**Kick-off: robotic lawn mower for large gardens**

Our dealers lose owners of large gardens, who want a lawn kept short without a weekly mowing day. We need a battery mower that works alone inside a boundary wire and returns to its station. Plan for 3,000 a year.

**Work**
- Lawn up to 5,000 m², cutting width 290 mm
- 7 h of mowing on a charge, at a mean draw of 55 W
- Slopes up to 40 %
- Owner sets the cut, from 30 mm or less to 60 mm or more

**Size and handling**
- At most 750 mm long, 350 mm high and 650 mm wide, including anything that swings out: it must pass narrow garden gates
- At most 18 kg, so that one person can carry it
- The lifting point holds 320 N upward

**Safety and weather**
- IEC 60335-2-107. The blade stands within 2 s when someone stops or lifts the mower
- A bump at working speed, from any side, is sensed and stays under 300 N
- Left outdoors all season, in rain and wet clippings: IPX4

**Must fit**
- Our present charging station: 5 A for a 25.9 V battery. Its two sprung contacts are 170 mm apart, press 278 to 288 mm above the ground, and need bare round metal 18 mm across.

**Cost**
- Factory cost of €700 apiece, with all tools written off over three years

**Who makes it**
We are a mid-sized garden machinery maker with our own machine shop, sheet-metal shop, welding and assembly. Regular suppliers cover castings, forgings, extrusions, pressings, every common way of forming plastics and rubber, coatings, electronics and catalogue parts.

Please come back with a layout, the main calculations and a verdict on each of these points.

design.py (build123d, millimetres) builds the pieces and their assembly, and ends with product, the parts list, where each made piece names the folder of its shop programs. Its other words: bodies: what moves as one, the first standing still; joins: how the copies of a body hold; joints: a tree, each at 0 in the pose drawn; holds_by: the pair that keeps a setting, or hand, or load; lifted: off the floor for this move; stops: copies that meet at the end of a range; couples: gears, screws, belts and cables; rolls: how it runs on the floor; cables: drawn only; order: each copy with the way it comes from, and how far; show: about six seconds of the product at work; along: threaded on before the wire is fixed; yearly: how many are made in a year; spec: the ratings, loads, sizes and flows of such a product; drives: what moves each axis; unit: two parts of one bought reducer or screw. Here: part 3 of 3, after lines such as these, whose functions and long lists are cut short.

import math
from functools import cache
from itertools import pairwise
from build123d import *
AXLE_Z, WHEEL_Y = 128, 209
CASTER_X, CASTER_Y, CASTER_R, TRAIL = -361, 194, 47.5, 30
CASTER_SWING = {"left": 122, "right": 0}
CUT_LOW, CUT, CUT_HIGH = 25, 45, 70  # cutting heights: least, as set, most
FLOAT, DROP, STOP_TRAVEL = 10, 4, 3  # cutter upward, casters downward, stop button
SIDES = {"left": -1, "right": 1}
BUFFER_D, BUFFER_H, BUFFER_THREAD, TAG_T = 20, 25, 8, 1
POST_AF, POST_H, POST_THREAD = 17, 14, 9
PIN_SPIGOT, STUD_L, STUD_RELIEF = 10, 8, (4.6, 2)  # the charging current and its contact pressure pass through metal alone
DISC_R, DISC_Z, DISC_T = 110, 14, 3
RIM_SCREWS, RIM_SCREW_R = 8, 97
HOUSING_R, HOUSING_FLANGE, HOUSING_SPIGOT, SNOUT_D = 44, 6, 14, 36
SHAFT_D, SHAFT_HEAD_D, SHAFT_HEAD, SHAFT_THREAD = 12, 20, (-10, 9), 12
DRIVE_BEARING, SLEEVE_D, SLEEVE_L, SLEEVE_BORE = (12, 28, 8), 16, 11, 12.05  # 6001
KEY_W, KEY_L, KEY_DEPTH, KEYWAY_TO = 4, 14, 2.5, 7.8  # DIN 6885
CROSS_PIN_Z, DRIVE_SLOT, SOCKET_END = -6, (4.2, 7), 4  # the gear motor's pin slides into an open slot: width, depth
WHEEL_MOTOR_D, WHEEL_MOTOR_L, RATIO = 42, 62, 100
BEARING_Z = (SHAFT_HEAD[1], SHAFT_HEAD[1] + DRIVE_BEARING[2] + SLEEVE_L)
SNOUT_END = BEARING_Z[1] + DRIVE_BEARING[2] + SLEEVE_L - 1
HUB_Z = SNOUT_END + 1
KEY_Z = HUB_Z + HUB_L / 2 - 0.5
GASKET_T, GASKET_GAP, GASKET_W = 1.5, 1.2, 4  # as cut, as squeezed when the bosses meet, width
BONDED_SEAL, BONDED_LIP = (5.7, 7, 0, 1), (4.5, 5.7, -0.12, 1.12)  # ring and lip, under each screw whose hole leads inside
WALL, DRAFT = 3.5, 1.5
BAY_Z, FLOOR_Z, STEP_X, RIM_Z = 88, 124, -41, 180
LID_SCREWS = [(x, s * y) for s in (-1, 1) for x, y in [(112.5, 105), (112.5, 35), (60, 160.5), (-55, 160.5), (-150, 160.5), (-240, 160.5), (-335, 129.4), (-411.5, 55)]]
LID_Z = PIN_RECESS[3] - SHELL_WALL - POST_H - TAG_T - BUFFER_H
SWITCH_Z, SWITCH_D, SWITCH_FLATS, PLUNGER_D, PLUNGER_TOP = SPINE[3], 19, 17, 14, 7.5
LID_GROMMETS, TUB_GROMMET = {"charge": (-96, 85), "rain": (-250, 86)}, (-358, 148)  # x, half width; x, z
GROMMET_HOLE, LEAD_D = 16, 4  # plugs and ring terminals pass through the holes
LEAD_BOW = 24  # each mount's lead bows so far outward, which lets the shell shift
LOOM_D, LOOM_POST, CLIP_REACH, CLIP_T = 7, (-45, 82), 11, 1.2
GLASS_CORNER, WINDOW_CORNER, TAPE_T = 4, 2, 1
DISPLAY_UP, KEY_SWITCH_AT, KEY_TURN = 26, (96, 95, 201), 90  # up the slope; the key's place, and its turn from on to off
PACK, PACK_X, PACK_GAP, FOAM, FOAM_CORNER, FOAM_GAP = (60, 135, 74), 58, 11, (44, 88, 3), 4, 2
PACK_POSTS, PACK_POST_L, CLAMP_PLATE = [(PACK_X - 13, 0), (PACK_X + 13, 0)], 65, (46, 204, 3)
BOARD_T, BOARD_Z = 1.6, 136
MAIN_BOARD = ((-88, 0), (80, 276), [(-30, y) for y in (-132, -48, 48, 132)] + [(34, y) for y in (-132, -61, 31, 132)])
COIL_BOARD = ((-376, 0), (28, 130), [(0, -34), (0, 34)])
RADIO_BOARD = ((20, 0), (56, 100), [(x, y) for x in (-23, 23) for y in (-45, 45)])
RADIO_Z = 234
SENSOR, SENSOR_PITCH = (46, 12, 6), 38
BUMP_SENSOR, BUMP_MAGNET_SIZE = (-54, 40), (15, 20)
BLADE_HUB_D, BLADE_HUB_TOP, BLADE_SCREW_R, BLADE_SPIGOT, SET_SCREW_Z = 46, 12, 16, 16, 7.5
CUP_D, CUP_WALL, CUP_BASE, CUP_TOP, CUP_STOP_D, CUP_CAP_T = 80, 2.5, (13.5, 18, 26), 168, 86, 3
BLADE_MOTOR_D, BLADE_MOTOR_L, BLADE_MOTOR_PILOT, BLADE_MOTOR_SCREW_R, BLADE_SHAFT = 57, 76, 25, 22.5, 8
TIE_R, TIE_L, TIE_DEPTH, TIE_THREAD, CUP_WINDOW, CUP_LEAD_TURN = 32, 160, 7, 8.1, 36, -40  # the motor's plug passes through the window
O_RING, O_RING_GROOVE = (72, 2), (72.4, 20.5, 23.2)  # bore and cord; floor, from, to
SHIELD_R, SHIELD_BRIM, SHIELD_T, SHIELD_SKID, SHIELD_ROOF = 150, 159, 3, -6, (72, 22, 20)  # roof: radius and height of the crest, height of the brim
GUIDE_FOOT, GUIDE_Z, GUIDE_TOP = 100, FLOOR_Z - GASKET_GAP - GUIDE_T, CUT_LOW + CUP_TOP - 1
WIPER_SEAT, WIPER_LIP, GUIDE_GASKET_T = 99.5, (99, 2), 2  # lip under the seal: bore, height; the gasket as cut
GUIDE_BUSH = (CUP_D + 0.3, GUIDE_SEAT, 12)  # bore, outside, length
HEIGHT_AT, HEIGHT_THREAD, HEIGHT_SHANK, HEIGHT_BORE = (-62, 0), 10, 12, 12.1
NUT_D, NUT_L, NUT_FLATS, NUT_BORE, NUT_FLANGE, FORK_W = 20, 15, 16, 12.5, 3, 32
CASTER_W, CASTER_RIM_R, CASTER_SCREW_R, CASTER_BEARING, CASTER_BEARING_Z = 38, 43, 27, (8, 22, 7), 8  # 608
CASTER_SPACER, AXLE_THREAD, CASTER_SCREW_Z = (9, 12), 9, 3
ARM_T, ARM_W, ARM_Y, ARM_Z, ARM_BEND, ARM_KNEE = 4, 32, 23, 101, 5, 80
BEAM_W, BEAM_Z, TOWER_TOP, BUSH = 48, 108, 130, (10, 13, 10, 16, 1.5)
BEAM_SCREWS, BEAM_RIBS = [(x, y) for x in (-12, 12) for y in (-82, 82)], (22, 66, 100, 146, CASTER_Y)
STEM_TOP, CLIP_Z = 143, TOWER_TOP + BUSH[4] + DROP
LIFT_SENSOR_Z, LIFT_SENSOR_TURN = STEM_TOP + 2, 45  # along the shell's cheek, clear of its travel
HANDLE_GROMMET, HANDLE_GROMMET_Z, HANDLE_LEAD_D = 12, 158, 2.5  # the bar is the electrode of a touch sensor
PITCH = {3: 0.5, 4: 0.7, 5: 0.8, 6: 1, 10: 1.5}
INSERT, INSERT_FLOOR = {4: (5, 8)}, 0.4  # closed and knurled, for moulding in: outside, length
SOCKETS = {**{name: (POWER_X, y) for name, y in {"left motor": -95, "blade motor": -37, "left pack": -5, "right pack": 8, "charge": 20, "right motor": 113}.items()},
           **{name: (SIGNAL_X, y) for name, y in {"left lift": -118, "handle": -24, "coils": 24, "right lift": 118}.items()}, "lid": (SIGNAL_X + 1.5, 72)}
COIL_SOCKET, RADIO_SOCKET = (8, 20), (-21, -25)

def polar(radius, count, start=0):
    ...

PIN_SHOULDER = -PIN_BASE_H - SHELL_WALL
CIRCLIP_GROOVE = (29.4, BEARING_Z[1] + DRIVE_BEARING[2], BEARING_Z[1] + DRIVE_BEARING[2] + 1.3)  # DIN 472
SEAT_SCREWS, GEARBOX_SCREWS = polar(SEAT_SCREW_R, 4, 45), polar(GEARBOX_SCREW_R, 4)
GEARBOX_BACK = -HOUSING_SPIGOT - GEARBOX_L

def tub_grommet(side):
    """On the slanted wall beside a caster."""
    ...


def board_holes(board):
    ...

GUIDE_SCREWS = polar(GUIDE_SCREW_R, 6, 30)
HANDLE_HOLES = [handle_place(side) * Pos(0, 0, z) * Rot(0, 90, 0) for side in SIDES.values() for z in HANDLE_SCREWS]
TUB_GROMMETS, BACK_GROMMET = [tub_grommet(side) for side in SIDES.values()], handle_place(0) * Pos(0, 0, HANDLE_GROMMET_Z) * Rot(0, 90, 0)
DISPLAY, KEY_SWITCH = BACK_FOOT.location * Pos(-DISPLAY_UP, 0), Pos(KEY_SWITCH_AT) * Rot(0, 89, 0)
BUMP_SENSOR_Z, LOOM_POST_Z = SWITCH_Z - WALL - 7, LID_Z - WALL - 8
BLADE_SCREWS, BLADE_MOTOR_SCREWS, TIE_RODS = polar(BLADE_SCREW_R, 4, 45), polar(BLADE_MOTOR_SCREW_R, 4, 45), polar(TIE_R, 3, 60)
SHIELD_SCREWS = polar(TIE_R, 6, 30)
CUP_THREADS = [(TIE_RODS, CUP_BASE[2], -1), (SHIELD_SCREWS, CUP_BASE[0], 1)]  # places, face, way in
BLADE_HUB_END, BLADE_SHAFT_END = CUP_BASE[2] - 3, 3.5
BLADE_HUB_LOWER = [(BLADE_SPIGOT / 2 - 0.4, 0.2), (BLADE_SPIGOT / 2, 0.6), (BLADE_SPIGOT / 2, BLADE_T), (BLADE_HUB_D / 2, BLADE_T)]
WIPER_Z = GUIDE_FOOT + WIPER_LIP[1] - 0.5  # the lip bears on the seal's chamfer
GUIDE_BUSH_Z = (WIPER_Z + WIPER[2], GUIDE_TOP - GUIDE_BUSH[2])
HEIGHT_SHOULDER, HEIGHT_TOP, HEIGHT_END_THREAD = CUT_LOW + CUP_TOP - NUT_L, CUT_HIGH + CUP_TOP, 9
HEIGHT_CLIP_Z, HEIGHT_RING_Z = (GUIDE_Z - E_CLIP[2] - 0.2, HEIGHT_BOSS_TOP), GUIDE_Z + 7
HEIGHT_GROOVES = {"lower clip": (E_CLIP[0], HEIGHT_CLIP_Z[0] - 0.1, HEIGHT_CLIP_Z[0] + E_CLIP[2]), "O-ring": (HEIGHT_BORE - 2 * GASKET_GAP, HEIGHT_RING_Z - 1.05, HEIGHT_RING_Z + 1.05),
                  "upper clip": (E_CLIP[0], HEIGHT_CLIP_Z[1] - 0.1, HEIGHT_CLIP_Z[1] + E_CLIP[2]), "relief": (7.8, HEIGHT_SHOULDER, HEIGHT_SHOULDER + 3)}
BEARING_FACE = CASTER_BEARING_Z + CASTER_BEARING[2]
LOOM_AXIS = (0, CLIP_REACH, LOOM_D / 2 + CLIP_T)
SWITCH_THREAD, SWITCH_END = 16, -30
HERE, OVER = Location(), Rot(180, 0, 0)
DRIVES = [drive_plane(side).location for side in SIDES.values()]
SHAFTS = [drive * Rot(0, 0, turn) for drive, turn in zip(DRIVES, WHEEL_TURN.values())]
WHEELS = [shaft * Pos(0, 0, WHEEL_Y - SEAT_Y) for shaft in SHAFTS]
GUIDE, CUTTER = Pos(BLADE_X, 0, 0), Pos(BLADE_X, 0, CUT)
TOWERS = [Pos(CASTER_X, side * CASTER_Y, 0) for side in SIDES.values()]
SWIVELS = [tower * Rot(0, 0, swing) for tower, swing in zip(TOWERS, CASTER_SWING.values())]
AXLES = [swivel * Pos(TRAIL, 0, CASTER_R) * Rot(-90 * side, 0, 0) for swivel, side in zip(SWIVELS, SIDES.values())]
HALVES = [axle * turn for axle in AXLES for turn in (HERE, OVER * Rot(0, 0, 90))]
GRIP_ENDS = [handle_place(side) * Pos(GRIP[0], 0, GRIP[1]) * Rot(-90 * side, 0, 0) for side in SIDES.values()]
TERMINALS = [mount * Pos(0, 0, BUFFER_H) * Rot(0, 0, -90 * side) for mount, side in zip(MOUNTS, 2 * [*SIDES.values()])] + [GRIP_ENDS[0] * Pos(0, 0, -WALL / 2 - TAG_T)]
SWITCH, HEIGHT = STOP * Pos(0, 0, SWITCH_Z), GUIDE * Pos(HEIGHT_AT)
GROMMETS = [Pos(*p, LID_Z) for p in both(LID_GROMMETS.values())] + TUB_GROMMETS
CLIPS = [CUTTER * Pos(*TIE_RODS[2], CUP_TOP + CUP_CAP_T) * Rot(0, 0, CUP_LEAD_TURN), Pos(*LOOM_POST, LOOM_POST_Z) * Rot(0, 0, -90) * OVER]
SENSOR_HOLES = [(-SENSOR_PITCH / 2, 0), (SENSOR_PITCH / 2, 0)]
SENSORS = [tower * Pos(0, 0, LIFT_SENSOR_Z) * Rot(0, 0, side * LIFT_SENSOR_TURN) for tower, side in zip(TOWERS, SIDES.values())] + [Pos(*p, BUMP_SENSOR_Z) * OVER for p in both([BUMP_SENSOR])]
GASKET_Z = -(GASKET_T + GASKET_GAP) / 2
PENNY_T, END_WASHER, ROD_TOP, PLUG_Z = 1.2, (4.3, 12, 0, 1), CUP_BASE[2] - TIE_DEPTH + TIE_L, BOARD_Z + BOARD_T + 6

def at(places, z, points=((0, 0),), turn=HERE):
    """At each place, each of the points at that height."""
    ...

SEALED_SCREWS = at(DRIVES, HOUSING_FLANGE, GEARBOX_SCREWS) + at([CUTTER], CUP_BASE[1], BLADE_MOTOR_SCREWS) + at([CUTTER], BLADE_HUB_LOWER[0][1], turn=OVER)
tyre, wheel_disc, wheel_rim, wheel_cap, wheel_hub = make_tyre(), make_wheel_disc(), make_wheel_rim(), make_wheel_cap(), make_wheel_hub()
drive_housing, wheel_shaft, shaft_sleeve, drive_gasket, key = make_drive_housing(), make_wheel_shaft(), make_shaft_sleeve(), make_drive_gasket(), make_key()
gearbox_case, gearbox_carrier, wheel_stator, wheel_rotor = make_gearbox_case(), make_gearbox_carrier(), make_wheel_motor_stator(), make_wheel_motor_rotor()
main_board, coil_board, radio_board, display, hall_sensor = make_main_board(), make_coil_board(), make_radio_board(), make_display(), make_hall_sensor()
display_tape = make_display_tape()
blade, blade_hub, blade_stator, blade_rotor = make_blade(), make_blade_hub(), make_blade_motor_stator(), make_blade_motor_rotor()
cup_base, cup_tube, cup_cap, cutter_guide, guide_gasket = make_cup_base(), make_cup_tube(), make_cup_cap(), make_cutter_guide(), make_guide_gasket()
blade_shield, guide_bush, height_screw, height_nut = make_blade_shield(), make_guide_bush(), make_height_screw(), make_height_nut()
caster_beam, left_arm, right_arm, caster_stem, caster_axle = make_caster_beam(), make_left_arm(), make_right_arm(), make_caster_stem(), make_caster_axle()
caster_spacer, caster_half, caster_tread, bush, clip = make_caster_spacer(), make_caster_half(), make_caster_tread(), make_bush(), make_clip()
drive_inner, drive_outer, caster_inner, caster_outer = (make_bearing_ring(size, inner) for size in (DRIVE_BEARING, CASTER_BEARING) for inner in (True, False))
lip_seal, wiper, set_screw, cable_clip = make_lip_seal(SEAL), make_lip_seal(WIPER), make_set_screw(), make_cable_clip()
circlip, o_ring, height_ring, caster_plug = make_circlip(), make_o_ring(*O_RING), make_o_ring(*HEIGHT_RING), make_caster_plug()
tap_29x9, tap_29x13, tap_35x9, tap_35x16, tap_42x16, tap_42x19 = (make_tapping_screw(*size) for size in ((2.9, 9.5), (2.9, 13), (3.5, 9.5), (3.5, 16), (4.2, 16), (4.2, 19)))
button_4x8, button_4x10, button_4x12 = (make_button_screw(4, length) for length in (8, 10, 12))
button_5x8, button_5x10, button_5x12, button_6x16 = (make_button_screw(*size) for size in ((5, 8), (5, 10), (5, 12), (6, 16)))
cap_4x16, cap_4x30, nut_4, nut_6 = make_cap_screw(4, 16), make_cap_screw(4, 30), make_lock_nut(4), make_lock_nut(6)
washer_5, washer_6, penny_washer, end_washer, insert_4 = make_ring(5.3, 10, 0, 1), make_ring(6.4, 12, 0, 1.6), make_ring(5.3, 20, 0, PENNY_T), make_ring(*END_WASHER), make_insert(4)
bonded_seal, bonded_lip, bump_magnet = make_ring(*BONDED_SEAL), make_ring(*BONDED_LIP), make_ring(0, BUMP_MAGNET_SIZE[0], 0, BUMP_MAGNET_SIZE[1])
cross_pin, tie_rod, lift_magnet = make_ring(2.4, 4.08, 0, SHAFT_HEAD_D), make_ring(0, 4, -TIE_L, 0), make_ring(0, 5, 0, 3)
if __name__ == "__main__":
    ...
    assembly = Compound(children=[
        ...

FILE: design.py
        Pos(*COIL_BOARD[0], BOARD_Z) * coil_board,  # Coil board-1
        Pos(*RADIO_BOARD[0], RADIO_Z) * radio_board,  # Radio board-1
        *[place * tap_29x9 for place in at([HERE], BOARD_Z + BOARD_T, board_holes(MAIN_BOARD) + board_holes(COIL_BOARD))],  # Board screw
        *[place * tap_29x9 for place in at([HERE], RADIO_Z, board_holes(RADIO_BOARD), OVER)],  # Radio screw
        DISPLAY * display_tape,  # Display tape-1
        DISPLAY * Pos(0, 0, TAPE_T) * display,  # Display-1
        *[place * hall_sensor for place in SENSORS[:2]],  # Lift sensor
        *[place * hall_sensor for place in SENSORS[2:]],  # Bump sensor
        *[place * tap_29x13 for place in at(SENSORS, SENSOR[2], SENSOR_HOLES)],  # Sensor screw

        *[place * drive_housing for place in DRIVES],  # Drive housing
        *[place * drive_gasket for place in at(DRIVES, GASKET_Z)],  # Drive gasket
        *[place * tap_42x16 for place in at(DRIVES, HOUSING_FLANGE, SEAT_SCREWS)],  # Seat screw
        *[place * cap_4x30 for place in at(DRIVES, HOUSING_FLANGE + BONDED_SEAL[3], GEARBOX_SCREWS)],  # Gearbox screw
        *[place * gearbox_case for place in DRIVES],  # Gearbox case
        *[place * gearbox_carrier for place in SHAFTS],  # Gearbox carrier
        *[place * wheel_stator for place in DRIVES],  # Wheel motor stator
        *[place * wheel_rotor for place in DRIVES],  # Wheel motor rotor
        *[place * Pos(0, 0, z) * drive_outer for place in DRIVES for z in BEARING_Z],  # Drive bearing outer ring
        *[place * Pos(0, 0, z) * drive_inner for place in DRIVES for z in BEARING_Z],  # Drive bearing inner ring
        *[place * Pos(0, 0, z + DRIVE_BEARING[2]) * shaft_sleeve for place in DRIVES for z in BEARING_Z],  # Shaft sleeve
        *[place * circlip for place in at(DRIVES, CIRCLIP_GROOVE[1])],  # Circlip
        *[place * lip_seal for place in at(DRIVES, SNOUT_END, turn=OVER)],  # Drive seal
        *[place * wheel_shaft for place in SHAFTS],  # Wheel shaft
        *[place * cross_pin for place in at(SHAFTS, CROSS_PIN_Z, [(-SHAFT_HEAD_D / 2, 0)], Rot(0, 90, 0))],  # Cross pin
        *[place * key for place in at(SHAFTS, KEY_Z, [(SHAFT_D / 2 - KEY_DEPTH, 0)])],  # Key
        *[place * wheel_hub for place in at(SHAFTS, HUB_Z)],  # Wheel hub
        *[place * wheel_disc for place in WHEELS],  # Wheel disc
        *[place * tyre for place in WHEELS],  # Tyre
        *[place * wheel_rim for place in WHEELS],  # Wheel rim
        *[place * tap_35x16 for place in at(WHEELS, DISC_Z + DISC_T - 1.5, polar(RIM_SCREW_R, RIM_SCREWS))],  # Rim screw
        *[place * penny_washer for place in at(WHEELS, DISC_Z)],  # Wheel washer
        *[place * button_5x12 for place in at(WHEELS, DISC_Z + PENNY_T)],  # Wheel screw
        *[place * wheel_cap for place in WHEELS],  # Wheel cap

        GUIDE * cutter_guide,  # Cutter guide-1
        GUIDE * Pos(0, 0, FLOOR_Z - (GUIDE_GASKET_T + GASKET_GAP) / 2) * guide_gasket,  # Guide gasket-1
        GUIDE * Pos(0, 0, WIPER_Z) * wiper,  # Cup seal-1
        *[place * tap_42x19 for place in at([GUIDE], GUIDE_Z, GUIDE_SCREWS, OVER)],  # Guide screw
        *[GUIDE * place * guide_bush for place in (Pos(0, 0, GUIDE_BUSH_Z[0] + GUIDE_BUSH[2]) * OVER, Pos(0, 0, GUIDE_BUSH_Z[1]))],  # Guide bush
        HEIGHT * height_screw,  # Height screw-1
        HEIGHT * Pos(0, 0, HEIGHT_RING_Z) * height_ring,  # Height O-ring-1
        *[HEIGHT * Pos(0, 0, z) * clip for z in HEIGHT_CLIP_Z],  # Height clip
        HEIGHT * Pos(0, 0, HEIGHT_TOP) * end_washer,  # End washer-1
        HEIGHT * Pos(0, 0, HEIGHT_TOP + END_WASHER[3]) * button_4x8,  # End screw-1
        HEIGHT * Pos(0, 0, CUT + CUP_TOP) * height_nut,  # Height nut-1
        CUTTER * cup_base,  # Cup base-1
        CUTTER * Pos(0, 0, sum(O_RING_GROOVE[1:]) / 2) * o_ring,  # Cup O-ring-1
        CUTTER * cup_tube,  # Cup tube-1
        CUTTER * Pos(0, 0, CUP_TOP) * cup_cap,  # Cup cap-1
        CUTTER * blade_shield,  # Blade shield-1
        *[place * button_4x10 for place in at([CUTTER], CUP_BASE[0] - SHIELD_T, SHIELD_SCREWS, OVER)],  # Shield screw
        *[place * tie_rod for place in at([CUTTER], ROD_TOP, TIE_RODS)],  # Tie rod
        *[place * nut_4 for place in at([CUTTER], CUP_TOP + CUP_CAP_T, TIE_RODS[:2]) + at(CLIPS[:1], 2 * CLIP_T)],  # Tie nut
        CUTTER * blade_stator,  # Blade motor stator-1
        CUTTER * blade_rotor,  # Blade motor rotor-1
        *[place * cap_4x16 for place in at([CUTTER], CUP_BASE[1], BLADE_MOTOR_SCREWS, OVER)],  # Motor screw
        CUTTER * Pos(0, 0, CUP_BASE[0]) * lip_seal,  # Blade seal-1
        CUTTER * blade_hub,  # Blade hub-1
        *[place * bonded_seal for place in SEALED_SCREWS],  # Screw seal ring
        *[place * bonded_lip for place in SEALED_SCREWS],  # Screw seal lip
        CUTTER * Pos(0, 0, BLADE_HUB_LOWER[0][1] - BONDED_SEAL[3]) * OVER * button_4x12,  # Hub screw-1
        CUTTER * Pos(BLADE_SHAFT / 2 + 15.5, 0, SET_SCREW_Z) * Rot(0, 90, 0) * set_screw,  # Set screw-1
        CUTTER * blade,  # Blade-1
        *[place * button_5x10 for place in at([CUTTER], 0, BLADE_SCREWS, OVER)],  # Blade screw

        Pos(CASTER_X, 0, 0) * caster_beam,  # Caster beam-1
        *[place * tap_42x16 for place in at([Pos(CASTER_X, 0, 0)], FLOOR_Z - WALL, BEAM_SCREWS, OVER)],  # Beam screw
        *[tower * place * bush for tower in TOWERS for place in (Pos(0, 0, BEAM_Z) * OVER, Pos(0, 0, TOWER_TOP))],  # Swivel bush
        *[place * caster_stem for place in SWIVELS],  # Caster stem
        *[place * clip for place in at(SENSORS[:2], CLIP_Z - LIFT_SENSOR_Z, turn=Rot(0, 0, 90))],  # Stem clip
        *[place * lift_magnet for place in at(SWIVELS, STEM_TOP - 3)],  # Lift magnet
        SWIVELS[0] * left_arm,  # Left arm-1
        SWIVELS[1] * right_arm,  # Right arm-1
        *[place * caster_axle for place in AXLES],  # Caster axle
        *[place * penny_washer for place in at(AXLES, ARM_Y + ARM_T)],  # Arm washer
        *[place * button_5x12 for place in at(AXLES, ARM_Y + ARM_T + PENNY_T)],  # Arm screw
        *[place * washer_5 for place in at(AXLES, -BEARING_FACE, turn=OVER)],  # Axle washer
        *[place * button_5x8 for place in at(AXLES, -BEARING_FACE - 1, turn=OVER)],  # Axle screw
        *[place * caster_spacer for place in AXLES],  # Caster spacer
        *[place * caster_inner for place in at(HALVES, CASTER_BEARING_Z)],  # Caster bearing inner ring
        *[place * caster_outer for place in at(HALVES, CASTER_BEARING_Z)],  # Caster bearing outer ring
        *[place * caster_half for place in HALVES],  # Caster half
        *[place * tap_29x13 for place in at(HALVES, CASTER_SCREW_Z, polar(CASTER_SCREW_R, 2, 90))],  # Caster screw
        *[place * caster_tread for place in AXLES],  # Caster tread
        *[place * caster_plug for place in at(AXLES, -CASTER_W / 2 - 1, turn=OVER)],  # Caster plug
    ])


# Product

UP, DOWN, AHEAD, BACK = [0, 0, 1], [0, 0, -1], [-1, 0, 0], [1, 0, 0]
BLACK, STEEL, ALUMINIUM = "#141416 plastic", "stainless steel", "aluminium"


def spot(place, x=0, y=0, z=0):
    return [round(v, 3) for v in (place * Pos(x, y, z)).position]


def way(place, x=0, y=0, z=1):
    return [round(v, 5) for v in (place * Pos(x, y, z)).position - place.position]


def copies(name, count=1, side=0):
    """The copies of a piece, where each side has so many."""
    return [f"{name}-{side * count + k + 1}" for k in range(count)]


def put(names, start=None, travel=40):
    return {"put": [names] if isinstance(names, str) else names, **({"from": start, "travel": travel} if start else {})}


def made(name, material, finish, **words):
    return {name: {"folder": name.lower().replace(" ", "_"), "material": material, "finish": finish, **words}}


def bought(names, what, material=None, finish=STEEL, grams=None, **words):
    return {name: {"bought": what, "finish": finish, **({"material": material, "grams": grams} if material else {}), **words} for name in names.split(", ")}


def thread(male, d, start, end, pitch=None):
    return {"male": male, "d": d, "pitch": pitch or PITCH[d], "from": list(start), "to": list(end)}

def insert(names, d, grams):
    length = INSERT[d][1]
    return bought(names, f"closed knurled brass bush M{d} x {length}, for moulding in", "brass", "brass", grams, threads=[thread(False, d, (0, 0, 0), (0, 0, INSERT_FLOOR - length))])


def lead(d, socket, *stops, finish="black rubber", pin=0):
    """A cable through (place, way) or (body, place, way) stops, down into its socket on the main board."""
    end = [sum(each) for each in zip(MAIN_BOARD[0], SOCKETS[socket], (0, pin))] + [PLUG_Z]
    return {"d": d, "finish": finish, "through": [["chassis", *stop][-3:] for stop in (*stops, (end, DOWN))]}


def branch(d, *stops):
    """A lead from a part on the lid into the loom, at its clip."""
    return {"d": d, "finish": "black rubber", "through": [["chassis", *stop] for stop in (*stops, along(CLIPS[1], 4.5, -1))]}


def along(clip, x, sign):
    """A stop on the axis of a cable clip."""
    return spot(clip, x, *LOOM_AXIS[1:]), way(clip, sign, 0, 0)


def through(grommet):
    return [(spot(grommet, z=z), way(grommet, z=-1)) for z in (2, -WALL - 2)]


def barrel(terminal):
    return spot(terminal, -26, 0, -2), way(terminal, -1, 0, 0)


def bow(terminal, grommet):
    """From a mount's terminal outward, ahead, inward again and down through the lid."""
    (x, y, z), (_, side, _) = barrel(terminal)
    front = grommet.position.X
    return [barrel(terminal), ([(x + front) / 2, y + side * LEAD_BOW, z], AHEAD), ([front, y, z], [0, -side, 0]), *through(grommet)]


def wheel_copies(k):
    single = ("Gearbox carrier", "Wheel shaft", "Cross pin", "Key", "Wheel hub", "Wheel disc", "Tyre", "Wheel rim", "Wheel washer", "Wheel screw", "Wheel cap")
    return [f"{name}-{k + 1}" for name in single] + copies("Drive bearing inner ring", 2, k) + copies("Shaft sleeve", 2, k) + copies("Rim screw", RIM_SCREWS, k)


def fork_copies(k):
    single = ("Caster stem", "Stem clip", "Lift magnet", "Caster axle", "Arm washer", "Arm screw", "Axle washer", "Axle screw", "Caster spacer")
    return [f"{name}-{k + 1}" for name in single] + [ARMS[k]] + copies("Caster bearing inner ring", 2, k)


def drive_steps(k):
    n, out, inward = k + 1, way(DRIVES[k]), way(DRIVES[k], z=-1)
    bearings = [[f"Drive bearing {ring} ring-{2 * k + j}" for ring in ("outer", "inner")] for j in (1, 2)]
    return [
        {"group": f"gear motor {n}", "steps": [put([f"{part}-{n}" for part in ("Gearbox case", "Gearbox carrier", "Wheel motor stator", "Wheel motor rotor")]), put(f"Cross pin-{n}", way(SHAFTS[k], 1, 0, 0))]},
        {"group": f"shaft {n}", "steps": [put(f"Wheel shaft-{n}"), put(bearings[0], out, 60), put(f"Shaft sleeve-{2 * k + 1}", out, 50), put(bearings[1], out)]},  # pressed on by their inner rings
        {"group": f"drive {n}", "steps": [put(f"Drive housing-{n}"), put(f"@shaft {n}", out, 60), put(f"Circlip-{n}", out), put(f"Drive seal-{n}", out), put(f"Shaft sleeve-{2 * k + 2}", out),
                                          put(f"@gear motor {n}", inward), *[put(seal, out) for seal in SCREW_SEALS[4 * k:4 * k + 4]], put(copies("Gearbox screw", 4, k), out),
                                          put(f"Key-{n}", way(SHAFTS[k], 1, 0, 0), 15), put(f"Drive gasket-{n}", inward, 140)]},
        put(f"@drive {n}", out, 150), put(copies("Seat screw", 4, k), out)]


def wheel_steps(k):
    n, out, inward = k + 1, way(DRIVES[k]), way(DRIVES[k], z=-1)
    return [{"group": f"wheel {n}", "steps": [put(f"Wheel hub-{n}"), put(f"Wheel disc-{n}", out), put(f"Tyre-{n}", inward, 60), put(f"Wheel rim-{n}", inward, 60), put(copies("Rim screw", RIM_SCREWS, k), out)]},
            put(f"@wheel {n}", out, 60), put(f"Wheel washer-{n}", out), put(f"Wheel screw-{n}", out), put(f"Wheel cap-{n}", out)]


def caster_steps(k):
    n, out, inward = k + 1, way(AXLES[k]), way(AXLES[k], z=-1)
    bearings = [[f"Caster bearing {ring} ring-{2 * k + j}" for ring in ("outer", "inner")] for j in (1, 2)]
    return [
        {"group": f"caster half {n}", "steps": [put(f"Caster half-{2 * k + 2}"), put(bearings[1], out)]},
        {"group": f"caster wheel {n}", "steps": [put(f"Caster half-{2 * k + 1}"), put(bearings[0], inward), put(f"Caster axle-{n}", out, 50), put(f"Caster spacer-{n}", inward), put(f"Caster tread-{n}", inward, 50),
                                                 put(f"@caster half {n}", inward, 50), put(copies("Caster screw", 2, 2 * k), out), put(copies("Caster screw", 2, 2 * k + 1), inward),
                                                 put(f"Axle washer-{n}", inward), put(f"Axle screw-{n}", inward), put(f"Caster plug-{n}", inward)]},
        {"group": f"caster {n}", "steps": [put(ARMS[k]), put(f"Caster stem-{n}", UP), put(f"Lift magnet-{n}", UP),
                                           put(f"@caster wheel {n}", inward, 50), put(f"Arm washer-{n}", out), put(f"Arm screw-{n}", out)]}]


def side_cables(name, s):
    pin, well, (charge, rain) = *(TERMINALS[k + (s > 0)] for k in (0, 2)), (Pos(x, s * y, LID_Z) for x, y in LID_GROMMETS.values())
    to_clip = [([-150, -72, 198], BACK), ([-76, -10, 200], [0.3, 1, 0])] if s < 0 else [([-150, 60, 200], [1, -0.3, 0]), ([-80, 52, 204], BACK)]
    return [
        lead(6, f"{name} pack", ([PACK_X - PACK[0] / 2, s * 15, 158], AHEAD), ([-30, SOCKETS[f"{name} pack"][1] + s * 2, 178], AHEAD)),
        lead(6, f"{name} motor", ([0, s * 40, AXLE_Z + WHEEL_MOTOR_D / 2], UP), ([-28, s * 72, 184], [-1, s * 1.3, 0])),
        lead(LEAD_D, "charge", *bow(pin, charge), ([-76, s * 72, 196], [1, -s * 0.4, 0]), ([20, s * 62, 192], BACK), ([44, 10 + s * 32, 190], [0, -s, 0]),
             ([20, 20 + s * 2, 188], AHEAD), ([-32, 20 + s * 2, 184], AHEAD), finish="red plastic" if s > 0 else "black rubber", pin=s * 2),
        branch(LEAD_D, *bow(well, rain), ([-232, s * 84, 197], BACK), *to_clip),
        lead(LEAD_D, f"{name} lift", (spot(SENSORS[s > 0], 0, -s * SENSOR[1] / 2, 3), way(SENSORS[s > 0], 0, -s, 0)), *through(tub_grommet(s)),
             ([-328, s * 82, 156], [1, 0, 0.2]), ([-250, s * 104, 170], BACK), ([-152, s * 116, 176], BACK)),
        branch(3, ([BUMP_SENSOR[0], s * BUMP_SENSOR[1], BUMP_SENSOR_Z - SENSOR[2]], DOWN))]


SCREW_SEALS = [[f"Screw seal {part}-{k + 1}" for part in ("ring", "lip")] for k in range(len(SEALED_SCREWS))]
SCREW_SEAL = "bonded seal M4, 4.5 x 7 x 1, nitrile"
ARMS = ["Left arm-1", "Right arm-1"]
GEAR_MOTOR = "brushless planetary gear motor 24 V 52 W, 100:1, 40 rpm, 8.7 N m, with Hall sensors, cross-drilled shaft 10"
BLADE_MOTOR = "brushless motor 57 mm, 24 V 138 W, 3000 rpm, 0.44 N m, with Hall sensors, shaft 8 with flat and M4 end"
STOP_SWITCH = "panel push button 19 mm, momentary, raised head, two NC contacts 5 A, IP67"
KEY_LOCK = "panel key switch 19 mm, two positions, key comes out when off, 2 A 30 V, IP67"
MOUNT = "rubber buffer mount 20 x 25 M6, 40 Shore A, stud 18 mm and tapped hole"
DRIVE_BEARING_TYPE, CASTER_BEARING_TYPE = "ball bearing 6001-2RS C3, 12 x 28 x 8", "ball bearing 608-2RS, 8 x 22 x 7, stainless"
HEIGHT_RATIO = PITCH[HEIGHT_THREAD] / 360
HEIGHT_RANGE = [CUT_LOW - CUT, CUT_HIGH - CUT]
HEIGHT_TURNS = [round(end / HEIGHT_RATIO) for end in HEIGHT_RANGE]
CUP_LEAD = CUTTER * Rot(0, 0, CUP_LEAD_TURN)

product = {
    "name": "Robotic lawn mower",
    "yearly": 3000,
    "pieces": {
        **made("Shell", "ASA", "#1d4f91 plastic"),
        **made("Centre pad", "rubber EPDM", "black rubber"),
        **made("Left pad", "rubber EPDM", "black rubber"),
        **made("Right pad", "rubber EPDM", "black rubber"),
        **made("Charging pin", "stainless steel 303", STEEL, threads=[thread(True, 6, (0, 0, PIN_SHOULDER - STUD_RELIEF[1]), (0, 0, PIN_SHOULDER - STUD_L))]),
        **made("Mount post", "brass C360", "nickel", threads=[thread(True, 6, (0, 0, -STUD_RELIEF[1]), (0, 0, -STUD_L)), thread(False, 6, (0, 0, POST_H), (0, 0, POST_H - POST_THREAD))]),
        **made("Pin base", "rubber EPDM", "black rubber"),
        **made("Well washer", "stainless steel 303", STEEL),
        **made("Stop cap", "ASA", "#d8323c plastic"),
        **made("Stop foot", "acetal (POM)", BLACK),
        **made("Stop bush", "ASA", BLACK),
        **made("Tub", "PA6-GF30", BLACK),
        **made("Lid", "PA6-GF30", BLACK),
        **made("Handle bracket", "PA6-GF30", BLACK),
        **made("Handle bar", "aluminium 6061-T6", ALUMINIUM),
        **made("Battery clamp", "aluminium 5052-H32", ALUMINIUM),
        **made("Battery pad", "foam", "black foam"),
        **made("Main board", "FR4", "green"),
        **made("Coil board", "FR4", "green"),
        **made("Radio board", "FR4", "green"),
        **made("Drive housing", "aluminium 6061-T6", ALUMINIUM),
        **made("Drive gasket", "rubber EPDM", "black rubber"),
        **made("Wheel shaft", "stainless steel 303", STEEL),
        **made("Shaft sleeve", "stainless steel 303", STEEL),
        **made("Wheel hub", "aluminium 6061-T6", ALUMINIUM),
        **made("Wheel disc", "PA6-GF30", BLACK),
        **made("Wheel rim", "PA6-GF30", BLACK),
        **made("Wheel cap", "TPE", BLACK),
        **made("Tyre", "rubber EPDM", "black rubber"),
        **made("Cutter guide", "PA6-GF30", BLACK),
        **made("Guide gasket", "foam", "black foam"),
        **made("Guide bush", "acetal (POM)", BLACK),
        **made("Height screw", "stainless steel 303", STEEL, threads=[thread(True, HEIGHT_THREAD, (0, 0, HEIGHT_GROOVES["relief"][2]), (0, 0, HEIGHT_TOP))]),
        **made("Height nut", "acetal (POM)", BLACK, threads=[thread(False, HEIGHT_THREAD, (0, 0, 0), (0, 0, -NUT_L))]),
        **made("Blade shield", "PA6-GF30", BLACK),
        **made("Cup base", "aluminium 6061-T6", ALUMINIUM, threads=[thread(False, 4, (*p, z), (*p, z + inward * TIE_THREAD)) for points, z, inward in CUP_THREADS for p in points]),
        **made("Cup tube", "aluminium 6061-T6", ALUMINIUM),
        **made("Cup cap", "aluminium 5052-H32", ALUMINIUM),
        **made("Blade hub", "stainless steel 303", STEEL),
        **made("Blade", "stainless steel 420", STEEL),
        **made("Caster beam", "aluminium A380", ALUMINIUM),
        **made("Caster stem", "stainless steel 304", STEEL),
        **made("Left arm", "stainless steel 304", STEEL),
        **made("Right arm", "stainless steel 304", STEEL),
        **made("Caster axle", "stainless steel 303", STEEL),
        **made("Caster spacer", "aluminium 6061-T6", ALUMINIUM),
        **made("Caster half", "PA6-GF30", BLACK),
        **made("Caster tread", "rubber EPDM", "black rubber"),
        **made("Display tape", "foam", "black foam"),

        **bought("Gearbox case", GEAR_MOTOR, "steel", "blackened steel", 420, threads=[thread(False, 4, (*p, -HOUSING_SPIGOT), (*p, -HOUSING_SPIGOT - 12)) for p in GEARBOX_SCREWS]),
        **bought("Gearbox carrier", GEAR_MOTOR, "steel", "steel", 320),
        **bought("Wheel motor stator", GEAR_MOTOR, "steel", "blackened steel", 340),
        **bought("Wheel motor rotor", GEAR_MOTOR, "steel", "steel", 110),
        **bought("Blade motor stator", BLADE_MOTOR, "steel", "blackened steel", 730, threads=[thread(False, 4, (*p, CUP_BASE[2]), (*p, CUP_BASE[2] + 10)) for p in BLADE_MOTOR_SCREWS]),
        **bought("Blade motor rotor", BLADE_MOTOR, "steel", "steel", 270, threads=[thread(False, 4, (0, 0, BLADE_SHAFT_END), (0, 0, BLADE_SHAFT_END + 11))]),
        **bought("Battery pack", "lithium-ion battery pack 7S3P, 25.9 V 7.5 Ah, with protection board and thermistor", "lithium-ion cells", "#2a5db0 plastic", 1000),
        **bought("Display", "bar touch display 3.4 inch with cover glass, 5 V 1.2 W, serial", "glass", "#101418 plastic", 55),
        **bought("Lift sensor, Bump sensor", "linear Hall sensor 3.3 V 6 mA, potted, flange mount, IP67", "PBT", BLACK, 6),
        **bought("Stop switch", STOP_SWITCH, "stainless steel", STEEL, 20, threads=[thread(True, SWITCH_D, (0, 0, 0), (0, 0, -SWITCH_THREAD), 1)]),
        **bought("Stop plunger", STOP_SWITCH, "stainless steel", STEEL, 8),
        **bought("Key switch", KEY_LOCK, "stainless steel", STEEL, 26, threads=[thread(True, SWITCH_D, (0, 0, 0), (0, 0, -SWITCH_THREAD), 1)]),
        **bought("Safety key", KEY_LOCK, "brass", "nickel", 22),
        **bought("Switch nut", "panel nut M19 x 1", "brass", "nickel", 3.5, threads=[thread(False, SWITCH_D, (0, 0, 0), (0, 0, -3), 1)]),
        **bought("Ring terminal", "crimp ring terminal M6, 0.3 to 1.5 mm2", "copper, tinned", "tin", 2),
        **bought("Mount foot", MOUNT, "mild steel", "zinc steel", 8, threads=[thread(True, 6, (0, 0, 0), (0, 0, -18))]),
        **bought("Mount rubber", MOUNT, "rubber NR", "black rubber", 7),
        **bought("Mount head", MOUNT, "mild steel", "zinc steel", 6, threads=[thread(False, 6, (0, 0, BUFFER_H), (0, 0, BUFFER_H - BUFFER_THREAD))]),
        **bought("Lid seal", "EPDM sealing cord 4 mm, joined to a ring", "rubber EPDM", "black rubber", 21),
        **bought("Mount seal", "ORING 8x1.5", finish="black rubber"),
        **bought("Switch seal", "ORING 19x1.5", finish="black rubber"),
        **bought("Handle seal", "EPDM sealing washer 4.2 x 8 x 1.5, self-adhesive", "rubber EPDM", "black rubber", 0.07),
        **bought("Screw seal ring", SCREW_SEAL, "stainless steel", STEEL, 0.1),
        **bought("Screw seal lip", SCREW_SEAL, "rubber NBR", "black rubber", 0.015),
        **bought("Lead grommet", "slit sealing grommet for a 16 mm hole, grips a cable of 4 mm, IP54", "rubber EPDM", "black rubber", 2),
        **bought("Handle grommet", "slit sealing grommet for a 12 mm hole, grips a cable of 2.5 mm, IP54", "rubber EPDM", "black rubber", 1.2),
        **bought("Cable clip", "nylon P-clip for a cable of 7 mm, hole 4.3", "PA6", BLACK, 0.6),
        **bought("Vent", "push-in membrane vent for a 12 mm hole, IP67", "TPE", "grey plastic", 1.3),
        **bought("Drive seal, Blade seal", "rotary shaft seal 16 x 30 x 7, type AS, nbr", "rubber NBR", "black rubber", 6),
        **bought("Cup seal", "springless lip seal 80 x 100 x 7, type WAO, nbr, greased", "rubber NBR", "black rubber", 30),
        **bought("Drive bearing outer ring", DRIVE_BEARING_TYPE, "bearing steel", "steel", 15),
        **bought("Drive bearing inner ring", DRIVE_BEARING_TYPE, "bearing steel", "steel", 7),
        **bought("Caster bearing outer ring", CASTER_BEARING_TYPE, "stainless steel", STEEL, 8),
        **bought("Caster bearing inner ring", CASTER_BEARING_TYPE, "stainless steel", STEEL, 4),
        **bought("Swivel bush", "flanged sintered bush 10 x 13 x 10, flange 16 x 1.5", "sintered bronze SINT-A50, oil-soaked", "bronze", 4.3),
        **bought("Key", "parallel key DIN6885 A 4 x 4 x 14, steel C45", "steel C45", "steel", 1.6),
        **bought("Standoff", f"male-female hexagon standoff M4 x {PACK_POST_L} + 7, 7 across flats, brass", "brass", "nickel", 23,
                 threads=[thread(True, 4, (0, 0, 0), (0, 0, -7)), thread(False, 4, (0, 0, PACK_POST_L), (0, 0, PACK_POST_L - 12))]),
        **bought("Wheel washer, Arm washer", "large or penny washer M5, 20 x 1.2, stainless", "stainless steel", STEEL, 2.8),
        **bought("End washer", "large or penny washer ISO7093 M4, 12 x 1, stainless", "stainless steel", STEEL, 0.8),
        **bought("Axle washer", "ISO7089 M5"),
        **bought("Handle washer, Mount washer", "ISO7089 M6"),
        **bought("Tie nut", "ISO10511 M4"),
        **bought("Mount nut", "ISO7040 M6"),
        **bought("Tie rod", f"ROD M4x{TIE_L} with locking patch"),
        **bought("Cross pin", "coiled spring pin 4 x 20, ISO 8750, stainless", "stainless steel", STEEL, 1.4),
        **bought("Circlip", "bore circlip DIN 472 28 x 1.2, stainless", "stainless spring steel 301", STEEL, 1.8, flexible=True),
        **bought("Height O-ring", "ORING 9x1.5", finish="black rubber"),
        **bought("Cup O-ring", "ORING 72x2", finish="black rubber"),
        **bought("Caster plug", "ribbed push-in plug for an 18 mm hole, head 24", "TPE", BLACK, 0.9),
        **bought("Stem clip, Height clip", "DIN6799 8"),
        **bought("Lift magnet", "MAGNET 5x3"),
        **bought("Bump magnet", "MAGNET 15x20"),
        **insert("Standoff insert", 4, 0.6),
        **bought("Stop screw, Clip screw", "TAPPING 3.5x9.5"),
        **bought("Board screw, Radio screw", "TAPPING 2.9x9.5"),
        **bought("Sensor screw, Caster screw", "TAPPING 2.9x13"),
        **bought("Lid screw, Rim screw", "TAPPING 3.5x16"),
        **bought("Beam screw, Seat screw", "TAPPING 4.2x16"),
        **bought("Guide screw, Bracket screw", "TAPPING 4.2x19"),
        **bought("End screw", "ISO7380 M4x8 with locking patch"),
        **bought("Shield screw", "ISO7380 M4x10 with locking patch"),
        **bought("Battery screw, Hub screw", "ISO7380 M4x12 with locking patch"),
        **bought("Axle screw", "ISO7380 M5x8 with locking patch"),
        **bought("Blade screw", "ISO7380 M5x10 with locking patch"),
        **bought("Wheel screw, Arm screw", "ISO7380 M5x12 with locking patch"),
        **bought("Handle screw", "ISO7380 M6x16 with locking patch"),
        **bought("Motor screw", "ISO4762 M4x16 with locking patch"),
        **bought("Gearbox screw", "ISO4762 M4x30 with locking patch"),
        **bought("Well screw", "ISO10642 M6x16"),
        **bought("Set screw", "ISO4026 M5x16 with locking patch"),
    },
    "bodies": {
        "chassis": ["Tub-1"],
        **{f"{name} wheel": wheel_copies(k) for k, name in enumerate(SIDES)},
        **{f"{name} rotor": copies("Wheel motor rotor", 1, k) for k, name in enumerate(SIDES)},
        **{f"{name} fork": fork_copies(k) for k, name in enumerate(SIDES)},
        **{f"{name} caster": copies("Caster tread", 1, k) + copies("Caster plug", 1, k) + copies("Caster half", 2, k) + copies("Caster bearing outer ring", 2, k) + copies("Caster screw", 4, k) for k, name in enumerate(SIDES)},
        "height screw": ["Height screw-1", "Height O-ring-1", *copies("Height clip", 2), "End washer-1", "End screw-1"],
        "height nut": ["Height nut-1"],
        "cutter": ["Cup base-1", "Cup O-ring-1", "Cup tube-1", "Cup cap-1", "Cable clip-1", "Blade motor stator-1", "Blade seal-1", "Blade shield-1", *copies("Shield screw", 6),
                   *copies("Tie rod", 3), *copies("Tie nut", 3), *copies("Motor screw", 4), *sum(SCREW_SEALS[8:12], [])],
        "blade": ["Blade-1", "Blade hub-1", "Blade motor rotor-1", *SCREW_SEALS[12], "Hub screw-1", "Set screw-1", *copies("Blade screw", 4)],
        "button": ["Stop plunger-1", "Stop foot-1", "Stop screw-1", "Stop cap-1"],
        "key": ["Safety key-1"],
    },
    "joins": [
        *[[name, "Shell-1", "glue"] for name in ("Centre pad-1", "Left pad-1", "Right pad-1", "Stop bush-1", *copies("Bump magnet", 2))],
        *[[f"Handle seal-{n}", f"Handle bracket-{(n + 1) // 2}", "glue"] for n in range(1, 5)],
        *[[f"Battery pad-{n}", "Tub-1" if n < 3 else "Battery clamp-1", "glue"] for n in range(1, 5)],
        *[["Display tape-1", name, "glue"] for name in ("Lid-1", "Display-1")],
        *[[f"{a}-{n}", b, how] for n in (1, 2) for a, b, how in (("Guide bush", "Cutter guide-1", "snap"), ("Height clip", "Height screw-1", "snap"), ("Caster stem", ARMS[n - 1], "weld"))],
        *[[f"Caster plug-{n}", f"Caster half-{2 * n}", "press"] for n in (1, 2)],
        ["Stop foot-1", "Stop plunger-1", "rests"],
        ["Cup seal-1", "Cutter guide-1", "snap"],
        ["Blade seal-1", "Cup base-1", "press"],
        *[[f"Lead grommet-{n}", "Lid-1" if n < 5 else "Tub-1", "snap"] for n in range(1, 7)],
        ["Handle grommet-1", "Tub-1", "snap"],
        ["Vent-1", "Lid-1", "snap"],
        *[["Tub-1", name, "overmould"] for name in copies("Standoff insert", 2)],
        *[[name, "Caster beam-1", "press"] for name in copies("Swivel bush", 4)],
        *[[f"{a}-{n}", f"{b}-{n}", how] for n in (1, 2) for a, b, how in (
            ("Wheel disc", "Wheel hub", "overmould"), ("Wheel cap", "Wheel disc", "press"), ("Drive seal", "Drive housing", "press"), ("Cross pin", "Gearbox carrier", "press"),
            ("Lift magnet", "Caster stem", "glue"), ("Stem clip", "Caster stem", "snap"), ("Circlip", "Drive housing", "snap"))],
        *[[f"Drive bearing inner ring-{n}", f"Wheel shaft-{(n + 1) // 2}", "press"] for n in range(1, 5)],
        *[[f"Caster bearing outer ring-{n}", f"Caster half-{n}", "press"] for n in range(1, 5)],
    ],
    "joints": [
        *[{"name": f"{name} {part}", "type": "hinge", "on": "chassis", "moves": f"{name} {part}", "at": spot(DRIVES[k], z=z), "axis": [0, -1, 0]}
          for k, name in enumerate(SIDES) for part, z in (("wheel", BEARING_Z[1]), ("rotor", GEARBOX_BACK - WHEEL_MOTOR_L / 2))],
        *[{"name": f"{name} swivel", "type": "turn-slide", "on": "chassis", "moves": f"{name} fork", "at": spot(TOWERS[k], z=FLOOR_Z), "axis": UP, "range": [-DROP, 0], "lifted": True} for k, name in enumerate(SIDES)],
        *[{"name": f"{name} caster", "type": "hinge", "on": f"{name} fork", "moves": f"{name} caster", "at": spot(AXLES[k]), "axis": way(SWIVELS[k], 0, -1, 0)} for k, name in enumerate(SIDES)],
        # The screw locks itself, and the drag of its O-ring keeps it from creeping
        {"name": "height screw", "type": "hinge", "on": "chassis", "moves": "height screw", "at": spot(HEIGHT, z=HEIGHT_RING_Z), "axis": DOWN, "range": HEIGHT_TURNS, "holds_by": ["Height O-ring-1", "Cutter guide-1"]},
        {"name": "height", "type": "slide", "on": "chassis", "moves": "height nut", "at": spot(HEIGHT, z=CUT + CUP_TOP), "axis": UP, "range": HEIGHT_RANGE},
        # The ground lifts the cutter by its shield, and its 24 N of weight bring it back against 5 N of drag in the springless seal; the bushes are greased
        {"name": "float", "type": "slide", "on": "height nut", "moves": "cutter", "at": spot(GUIDE, z=(GUIDE_FOOT + GUIDE_TOP) / 2), "axis": UP, "range": [0, FLOAT], "holds_by": "load"},
        {"name": "blade", "type": "hinge", "on": "cutter", "moves": "blade", "at": spot(CUTTER, z=CUP_BASE[2]), "axis": UP},
        # The button is momentary: a spring inside the switch returns it, and the controller latches the stop
        {"name": "stop", "type": "slide", "on": "chassis", "moves": "button", "at": spot(SWITCH), "axis": DOWN, "range": [0, STOP_TRAVEL], "holds_by": ["Stop switch-1", "Stop plunger-1"]},
        {"name": "key", "type": "hinge", "on": "chassis", "moves": "key", "at": spot(KEY_SWITCH), "axis": way(KEY_SWITCH), "range": [0, KEY_TURN], "holds_by": ["Key switch-1", "Safety key-1"]},
    ],
    "stops": [
        *[{"joint": "float", "at": end, "between": ["Cup cap-1", "Height nut-1"]} for end in (0, FLOAT)],
        *[{"joint": "height", "at": end, "between": ["Height nut-1", part]} for end, part in zip(HEIGHT_RANGE, ("Height screw-1", "End washer-1"))],
        *[{"joint": "stop", "at": end, "between": ["Stop plunger-1", "Stop switch-1"]} for end in (0, STOP_TRAVEL)],
        *[{"joint": f"{name} swivel.slide", "at": end, "between": [f"{part}-{k + 1}", f"Swivel bush-{2 * k + j}"]} for k, name in enumerate(SIDES) for end, part, j in ((0, "Caster stem", 1), (-DROP, "Stem clip", 2))],
    ],
    "couples": [
        *[{"follows": f"{name} rotor", "drive": f"{name} wheel", "ratio": RATIO, "between": [f"Wheel motor rotor-{k + 1}", f"Gearbox carrier-{k + 1}"], "unit": True} for k, name in enumerate(SIDES)],
        {"follows": "height", "drive": "height screw", "ratio": HEIGHT_RATIO, "between": ["Height nut-1", "Height screw-1"]},
    ],
    "drives": [
        *[{"joint": f"{name} wheel", "by": [f"Wheel motor stator-{k + 1}", f"Wheel motor rotor-{k + 1}"], "rated": 8.7, "peak": 17, "speed": 240} for k, name in enumerate(SIDES)],
        {"joint": "blade", "by": ["Blade motor stator-1", "Blade motor rotor-1"], "rated": 0.44, "peak": 0.9, "speed": 18000},
    ],
    "rolls": {"along": AHEAD, "wheels": [[f"{name} {part}", f"{tread}-{k + 1}"] for k, name in enumerate(SIDES) for part, tread in (("wheel", "Tyre"), ("caster", "Caster tread"))]},
    # Rails: VBAT, 21 to 29.4 V from both packs, each through a 15 A fuse. The pins charge it at 5 A through two diodes in parallel and a 7.5 A fuse; 2.4 kohm across the pins drain what the diodes leak.
    # VSW is VBAT behind a 2 A fuse and the key switch. From it: +5V, 3 A, by a step-down converter; +3V3, 0.3 A, from +5V; +12V, 50 mA, for the gate drivers; the relay's coil.
    # VMOT, 13 A rated and 25 A peak, is VBAT behind a changeover relay of 30 A at 30 V DC. The controller precharges it and reads it, so it finds a welded contact.
    # The key, the stop switch's NC contacts and the handle's touch sensor each drop that relay without the controller. Its back contact then puts 0.82 ohm across VMOT,
    # which brakes the blade with 13 A at first and a time constant of 0.9 s; under half speed the controller shorts the phases, and the blade stands within 2 s.
    # Wheel motors: 3 A rated, 6 A peak, each from its own three-phase bridge on VMOT behind a 5 A fuse, by the "motor" leads (three phases, five Hall wires). They brake electrically.
    # Blade motor: 7 A rated, 13 A peak, from the third bridge behind a 10 A fuse, by the "blade motor" lead (two wires and two 9 A contacts a phase), whose loop gives the height and the float.
    # Lift Hall sensors and coil board (+3V3), and the handle bar: each by its own lead.
    # On the lid: stop switch (behind a 0.5 A fuse, and to an input), key switch, display and radio board (+5V; a step-down converter gives its modem 4 V), bump Hall sensors (+3V3), and the well washers, which are capacitive rain electrodes.
    # Their leads join in one loom with one plug. Its loop, and those of the "charge" leads, let the lid rise 200 mm with the plugs in.
    # The ring terminals take wires that also fit the plugs' contacts: 1.25 mm2 from the pins, 0.33 mm2 from the well washers and the handle bar.
    "cables": [
        *[cable for name, side in SIDES.items() for cable in side_cables(name, side)],
        lead(LOOM_D, "blade motor", *[("cutter", spot(CUP_LEAD, -16, 0, z), UP) for z in (CUP_BASE[2] + BLADE_MOTOR_L, CUP_TOP - 18)],
             *[("cutter", *along(CLIPS[0], x, 1)) for x in (-20, 4.5)], ([-142, -62, 204], [0.3, -1, -0.4]), ([-110, -98, 195], BACK), ([-76, -72, 190], [0.3, 1, 0])),
        lead(LOOM_D, "lid", *[along(CLIPS[1], x, -1) for x in (4.5, -18)], ([-84, 128, 200], AHEAD), ([-168, 128, 196], AHEAD), ([-196, 100, 194], [0, -1, 0]), ([-168, 72, 192], BACK), ([-150, 72, 190], BACK)),
        lead(HANDLE_LEAD_D, "handle", barrel(TERMINALS[4]), (spot(TERMINALS[4], -34.5, 0, -10.5), [0, 1, 0]), ([114, -34, 148], [0.3, 1, 0.5]), ([114, -12, 158], [0, 1, 0]), *through(BACK_GROMMET),
             ([85.2, 0, 169], UP), ([72, 0, 182], AHEAD), ([-100, -20, 186], AHEAD)),
        lead(4, "coils", ([COIL_BOARD[0][0] + COIL_SOCKET[0], COIL_SOCKET[1], PLUG_Z], UP), ([-342, 36, 168], [1, 0.7, 0]), ([-280, 70, 168], BACK), ([-190, 70, 172], BACK), ([-146, 38, 170], [1, -0.8, 0])),
        branch(3, (spot(SWITCH, z=SWITCH_END), DOWN), ([-92, 14, 203], [1, 1, 0])),
        branch(3, (spot(KEY_SWITCH, z=SWITCH_END), way(KEY_SWITCH, z=-1)), ([24, 80, 198], [-1, -0.6, 0.1]), ([-34, 50, 204], AHEAD)),
        branch(3, (spot(DISPLAY, 0, 30, TAPE_T - 8), way(DISPLAY, z=-1)), ([-20, 36, 204], AHEAD)),
        branch(3, ([RADIO_BOARD[0][0] - RADIO_BOARD[1][0] / 2, RADIO_SOCKET[1], RADIO_Z + BOARD_T + 3], AHEAD), ([-36, -10, 222], [-0.4, 1, -0.7])),
    ],
    "order": [
        put("Tub-1"),
        put(copies("Standoff insert", 2), UP),
        {"group": "handle", "steps": [put("Handle bar-1"), put("Ring terminal-5", way(GRIP_ENDS[0])), *[put(f"{part}-{k + 1}", way(GRIP_ENDS[k])) for k in (0, 1) for part in ("Handle bracket", "Handle washer", "Handle screw")],
                                      put(copies("Handle seal", 4), way(HANDLE_HOLES[0], z=-1))]},
        put("@handle", way(HANDLE_HOLES[0])),
        put(copies("Bracket screw", 4), way(HANDLE_HOLES[0], z=-1), 25),
        put("Handle grommet-1", way(BACK_GROMMET), 15),
        *[put(f"Lead grommet-{k + 1}", way(GROMMETS[k]), 15) for k in (4, 5)],
        *drive_steps(0), *drive_steps(1),
        {"group": "cup", "steps": [put("Cup base-1"), put("Blade seal-1", DOWN), put(["Blade motor stator-1", "Blade motor rotor-1"], UP), *[put(seal, DOWN) for seal in SCREW_SEALS[8:12]], put(copies("Motor screw", 4), DOWN),
                                   put("Blade hub-1", DOWN), put(SCREW_SEALS[12], DOWN), put("Hub screw-1", DOWN), put("Set screw-1", BACK), put(copies("Tie rod", 3), UP), put("Cup O-ring-1", UP, 170), put("Cup tube-1", UP, 170)]},
        {"group": "height screw", "steps": [put("Height screw-1"), put("Height O-ring-1", DOWN, 25), put("Height clip-1", AHEAD, 15)]},
        {"group": "cup cap", "steps": [put("Cup cap-1"), put("Height nut-1", AHEAD)]},
        {"group": "cutting unit", "steps": [put("Cutter guide-1"), put("Guide bush-1", DOWN), put("Guide bush-2", UP), put("Cup seal-1", DOWN), put("@height screw", DOWN, 140), put("Height clip-2", AHEAD, 15),
                                            put("@cup", DOWN, 130), put("@cup cap", UP, 50), put("Cable clip-1", UP), put(copies("Tie nut", 3), UP), put("End washer-1", UP), put("End screw-1", UP),
                                            put("Guide gasket-1", UP, 130)]},
        put("@cutting unit", DOWN, 130),
        put(copies("Guide screw", 6), DOWN),
        *caster_steps(0), *caster_steps(1),
        {"group": "front axle", "steps": [put("Caster beam-1"), put(["Swivel bush-1", "Swivel bush-3"], DOWN), put(["Swivel bush-2", "Swivel bush-4"], UP),
                                          *[step for k in (0, 1) for step in (put(f"@caster {k + 1}", DOWN, 50), put(f"Stem clip-{k + 1}", way(SENSORS[k], 0, -1, 0), 15))],
                                          put(copies("Lift sensor", 2), UP), put(copies("Sensor screw", 4), UP)]},
        put("@front axle", DOWN),
        put(copies("Beam screw", 4), DOWN),
        put(["Main board-1", "Coil board-1"], UP, 60),
        put(copies("Board screw", 10), UP, 60),
        put(copies("Standoff", 2), UP, 90),
        put(copies("Battery pad", 2), UP, 100),
        put(copies("Battery pack", 2), UP, 100),
        {"group": "battery clamp", "steps": [put("Battery clamp-1"), put(copies("Battery pad", 2, 1), DOWN)]},
        put("@battery clamp", UP),
        put(copies("Battery screw", 2), UP),
        put("Lid seal-1", UP),
        *[{"group": f"mount {n}", "steps": [put([f"Mount {part}-{n}" for part in ("foot", "rubber", "head")]), put(f"Ring terminal-{n}", UP), put(f"Mount post-{n}", UP)]} for n in range(1, 5)],
        {"group": "lid", "steps": [put("Lid-1"), put("Vent-1", UP), put(copies("Lead grommet", 4), UP), put("Display tape-1", way(DISPLAY)), put("Display-1", way(DISPLAY)),
                                   put("Switch seal-1", UP), put(["Stop switch-1", "Stop plunger-1"], UP, 50), put("Switch nut-1", DOWN),
                                   put("Switch seal-2", way(KEY_SWITCH)), put(["Key switch-1", "Safety key-1"], way(KEY_SWITCH), 50), put("Switch nut-2", way(KEY_SWITCH, z=-1)),
                                   put(copies("Mount seal", 4), UP), *[put(f"@mount {n}", UP) for n in range(1, 5)], put(copies("Mount washer", 4), DOWN), put(copies("Mount nut", 4), DOWN),
                                   put(["Radio board-1", "Cable clip-2", *copies("Bump sensor", 2)], DOWN, 70), put(["Clip screw-1", *copies("Radio screw", 4), *copies("Sensor screw", 4, 1)], DOWN, 70)]},
        put("@lid", UP, 60),
        put(copies("Lid screw", len(LID_SCREWS)), UP),
        *wheel_steps(0), *wheel_steps(1),
        {"group": "shell", "steps": [put("Shell-1"), put(["Centre pad-1", "Left pad-1", "Right pad-1"], AHEAD), put(copies("Bump magnet", 2), DOWN),
                                     put("Stop bush-1", UP), put("Stop foot-1", DOWN), put("Stop cap-1", UP), put("Stop screw-1", DOWN)]},
        put("@shell", UP, 240),
        put(copies("Pin base", 2) + copies("Well washer", 2), UP),
        put(copies("Charging pin", 2) + copies("Well screw", 2), UP),
        put("Blade shield-1", DOWN, 30),
        put(copies("Shield screw", 6), DOWN, 20),
        put("Blade-1", DOWN, 20),
        put(copies("Blade screw", 4), DOWN, 20),
    ],
    "show": [
        {"move": {"key": KEY_TURN}, "seconds": 0.3},
        {"move": {"height screw": HEIGHT_TURNS[0]}, "seconds": 0.8},
        {"move": {"key": 0}, "seconds": 0.3},
        {"move": {"left swivel.turn": -CASTER_SWING["left"], "blade": -720}, "seconds": 0.8},
        {"move": {"roll": 600, "blade": -3600}, "seconds": 2, "steady": True},
        {"move": {"roll": 800, "blade": -4680, "float": FLOAT}, "seconds": 0.7, "steady": True},
        {"move": {"float": 0, "stop": STOP_TRAVEL, "blade": -5040}, "seconds": 0.6},
        {"move": {"stop": 0, "key": KEY_TURN}, "seconds": 0.3},
        {"move": {"height screw": HEIGHT_TURNS[1]}, "seconds": 0.8},
    ],
    "spec": {"grams": 16200, "size": [None, 500, 290], "volts": 25.9, "watts": 55, "ip": 44, "run_hours": 7,  # rated IPX4, and its blade is open underneath
             "loads": [{"on": "Handle bar-1", "newtons": 320, "way": UP}, {"joint": "left wheel", "newton_metres": 17}, {"joint": "blade", "newton_metres": 0.9}]},
}
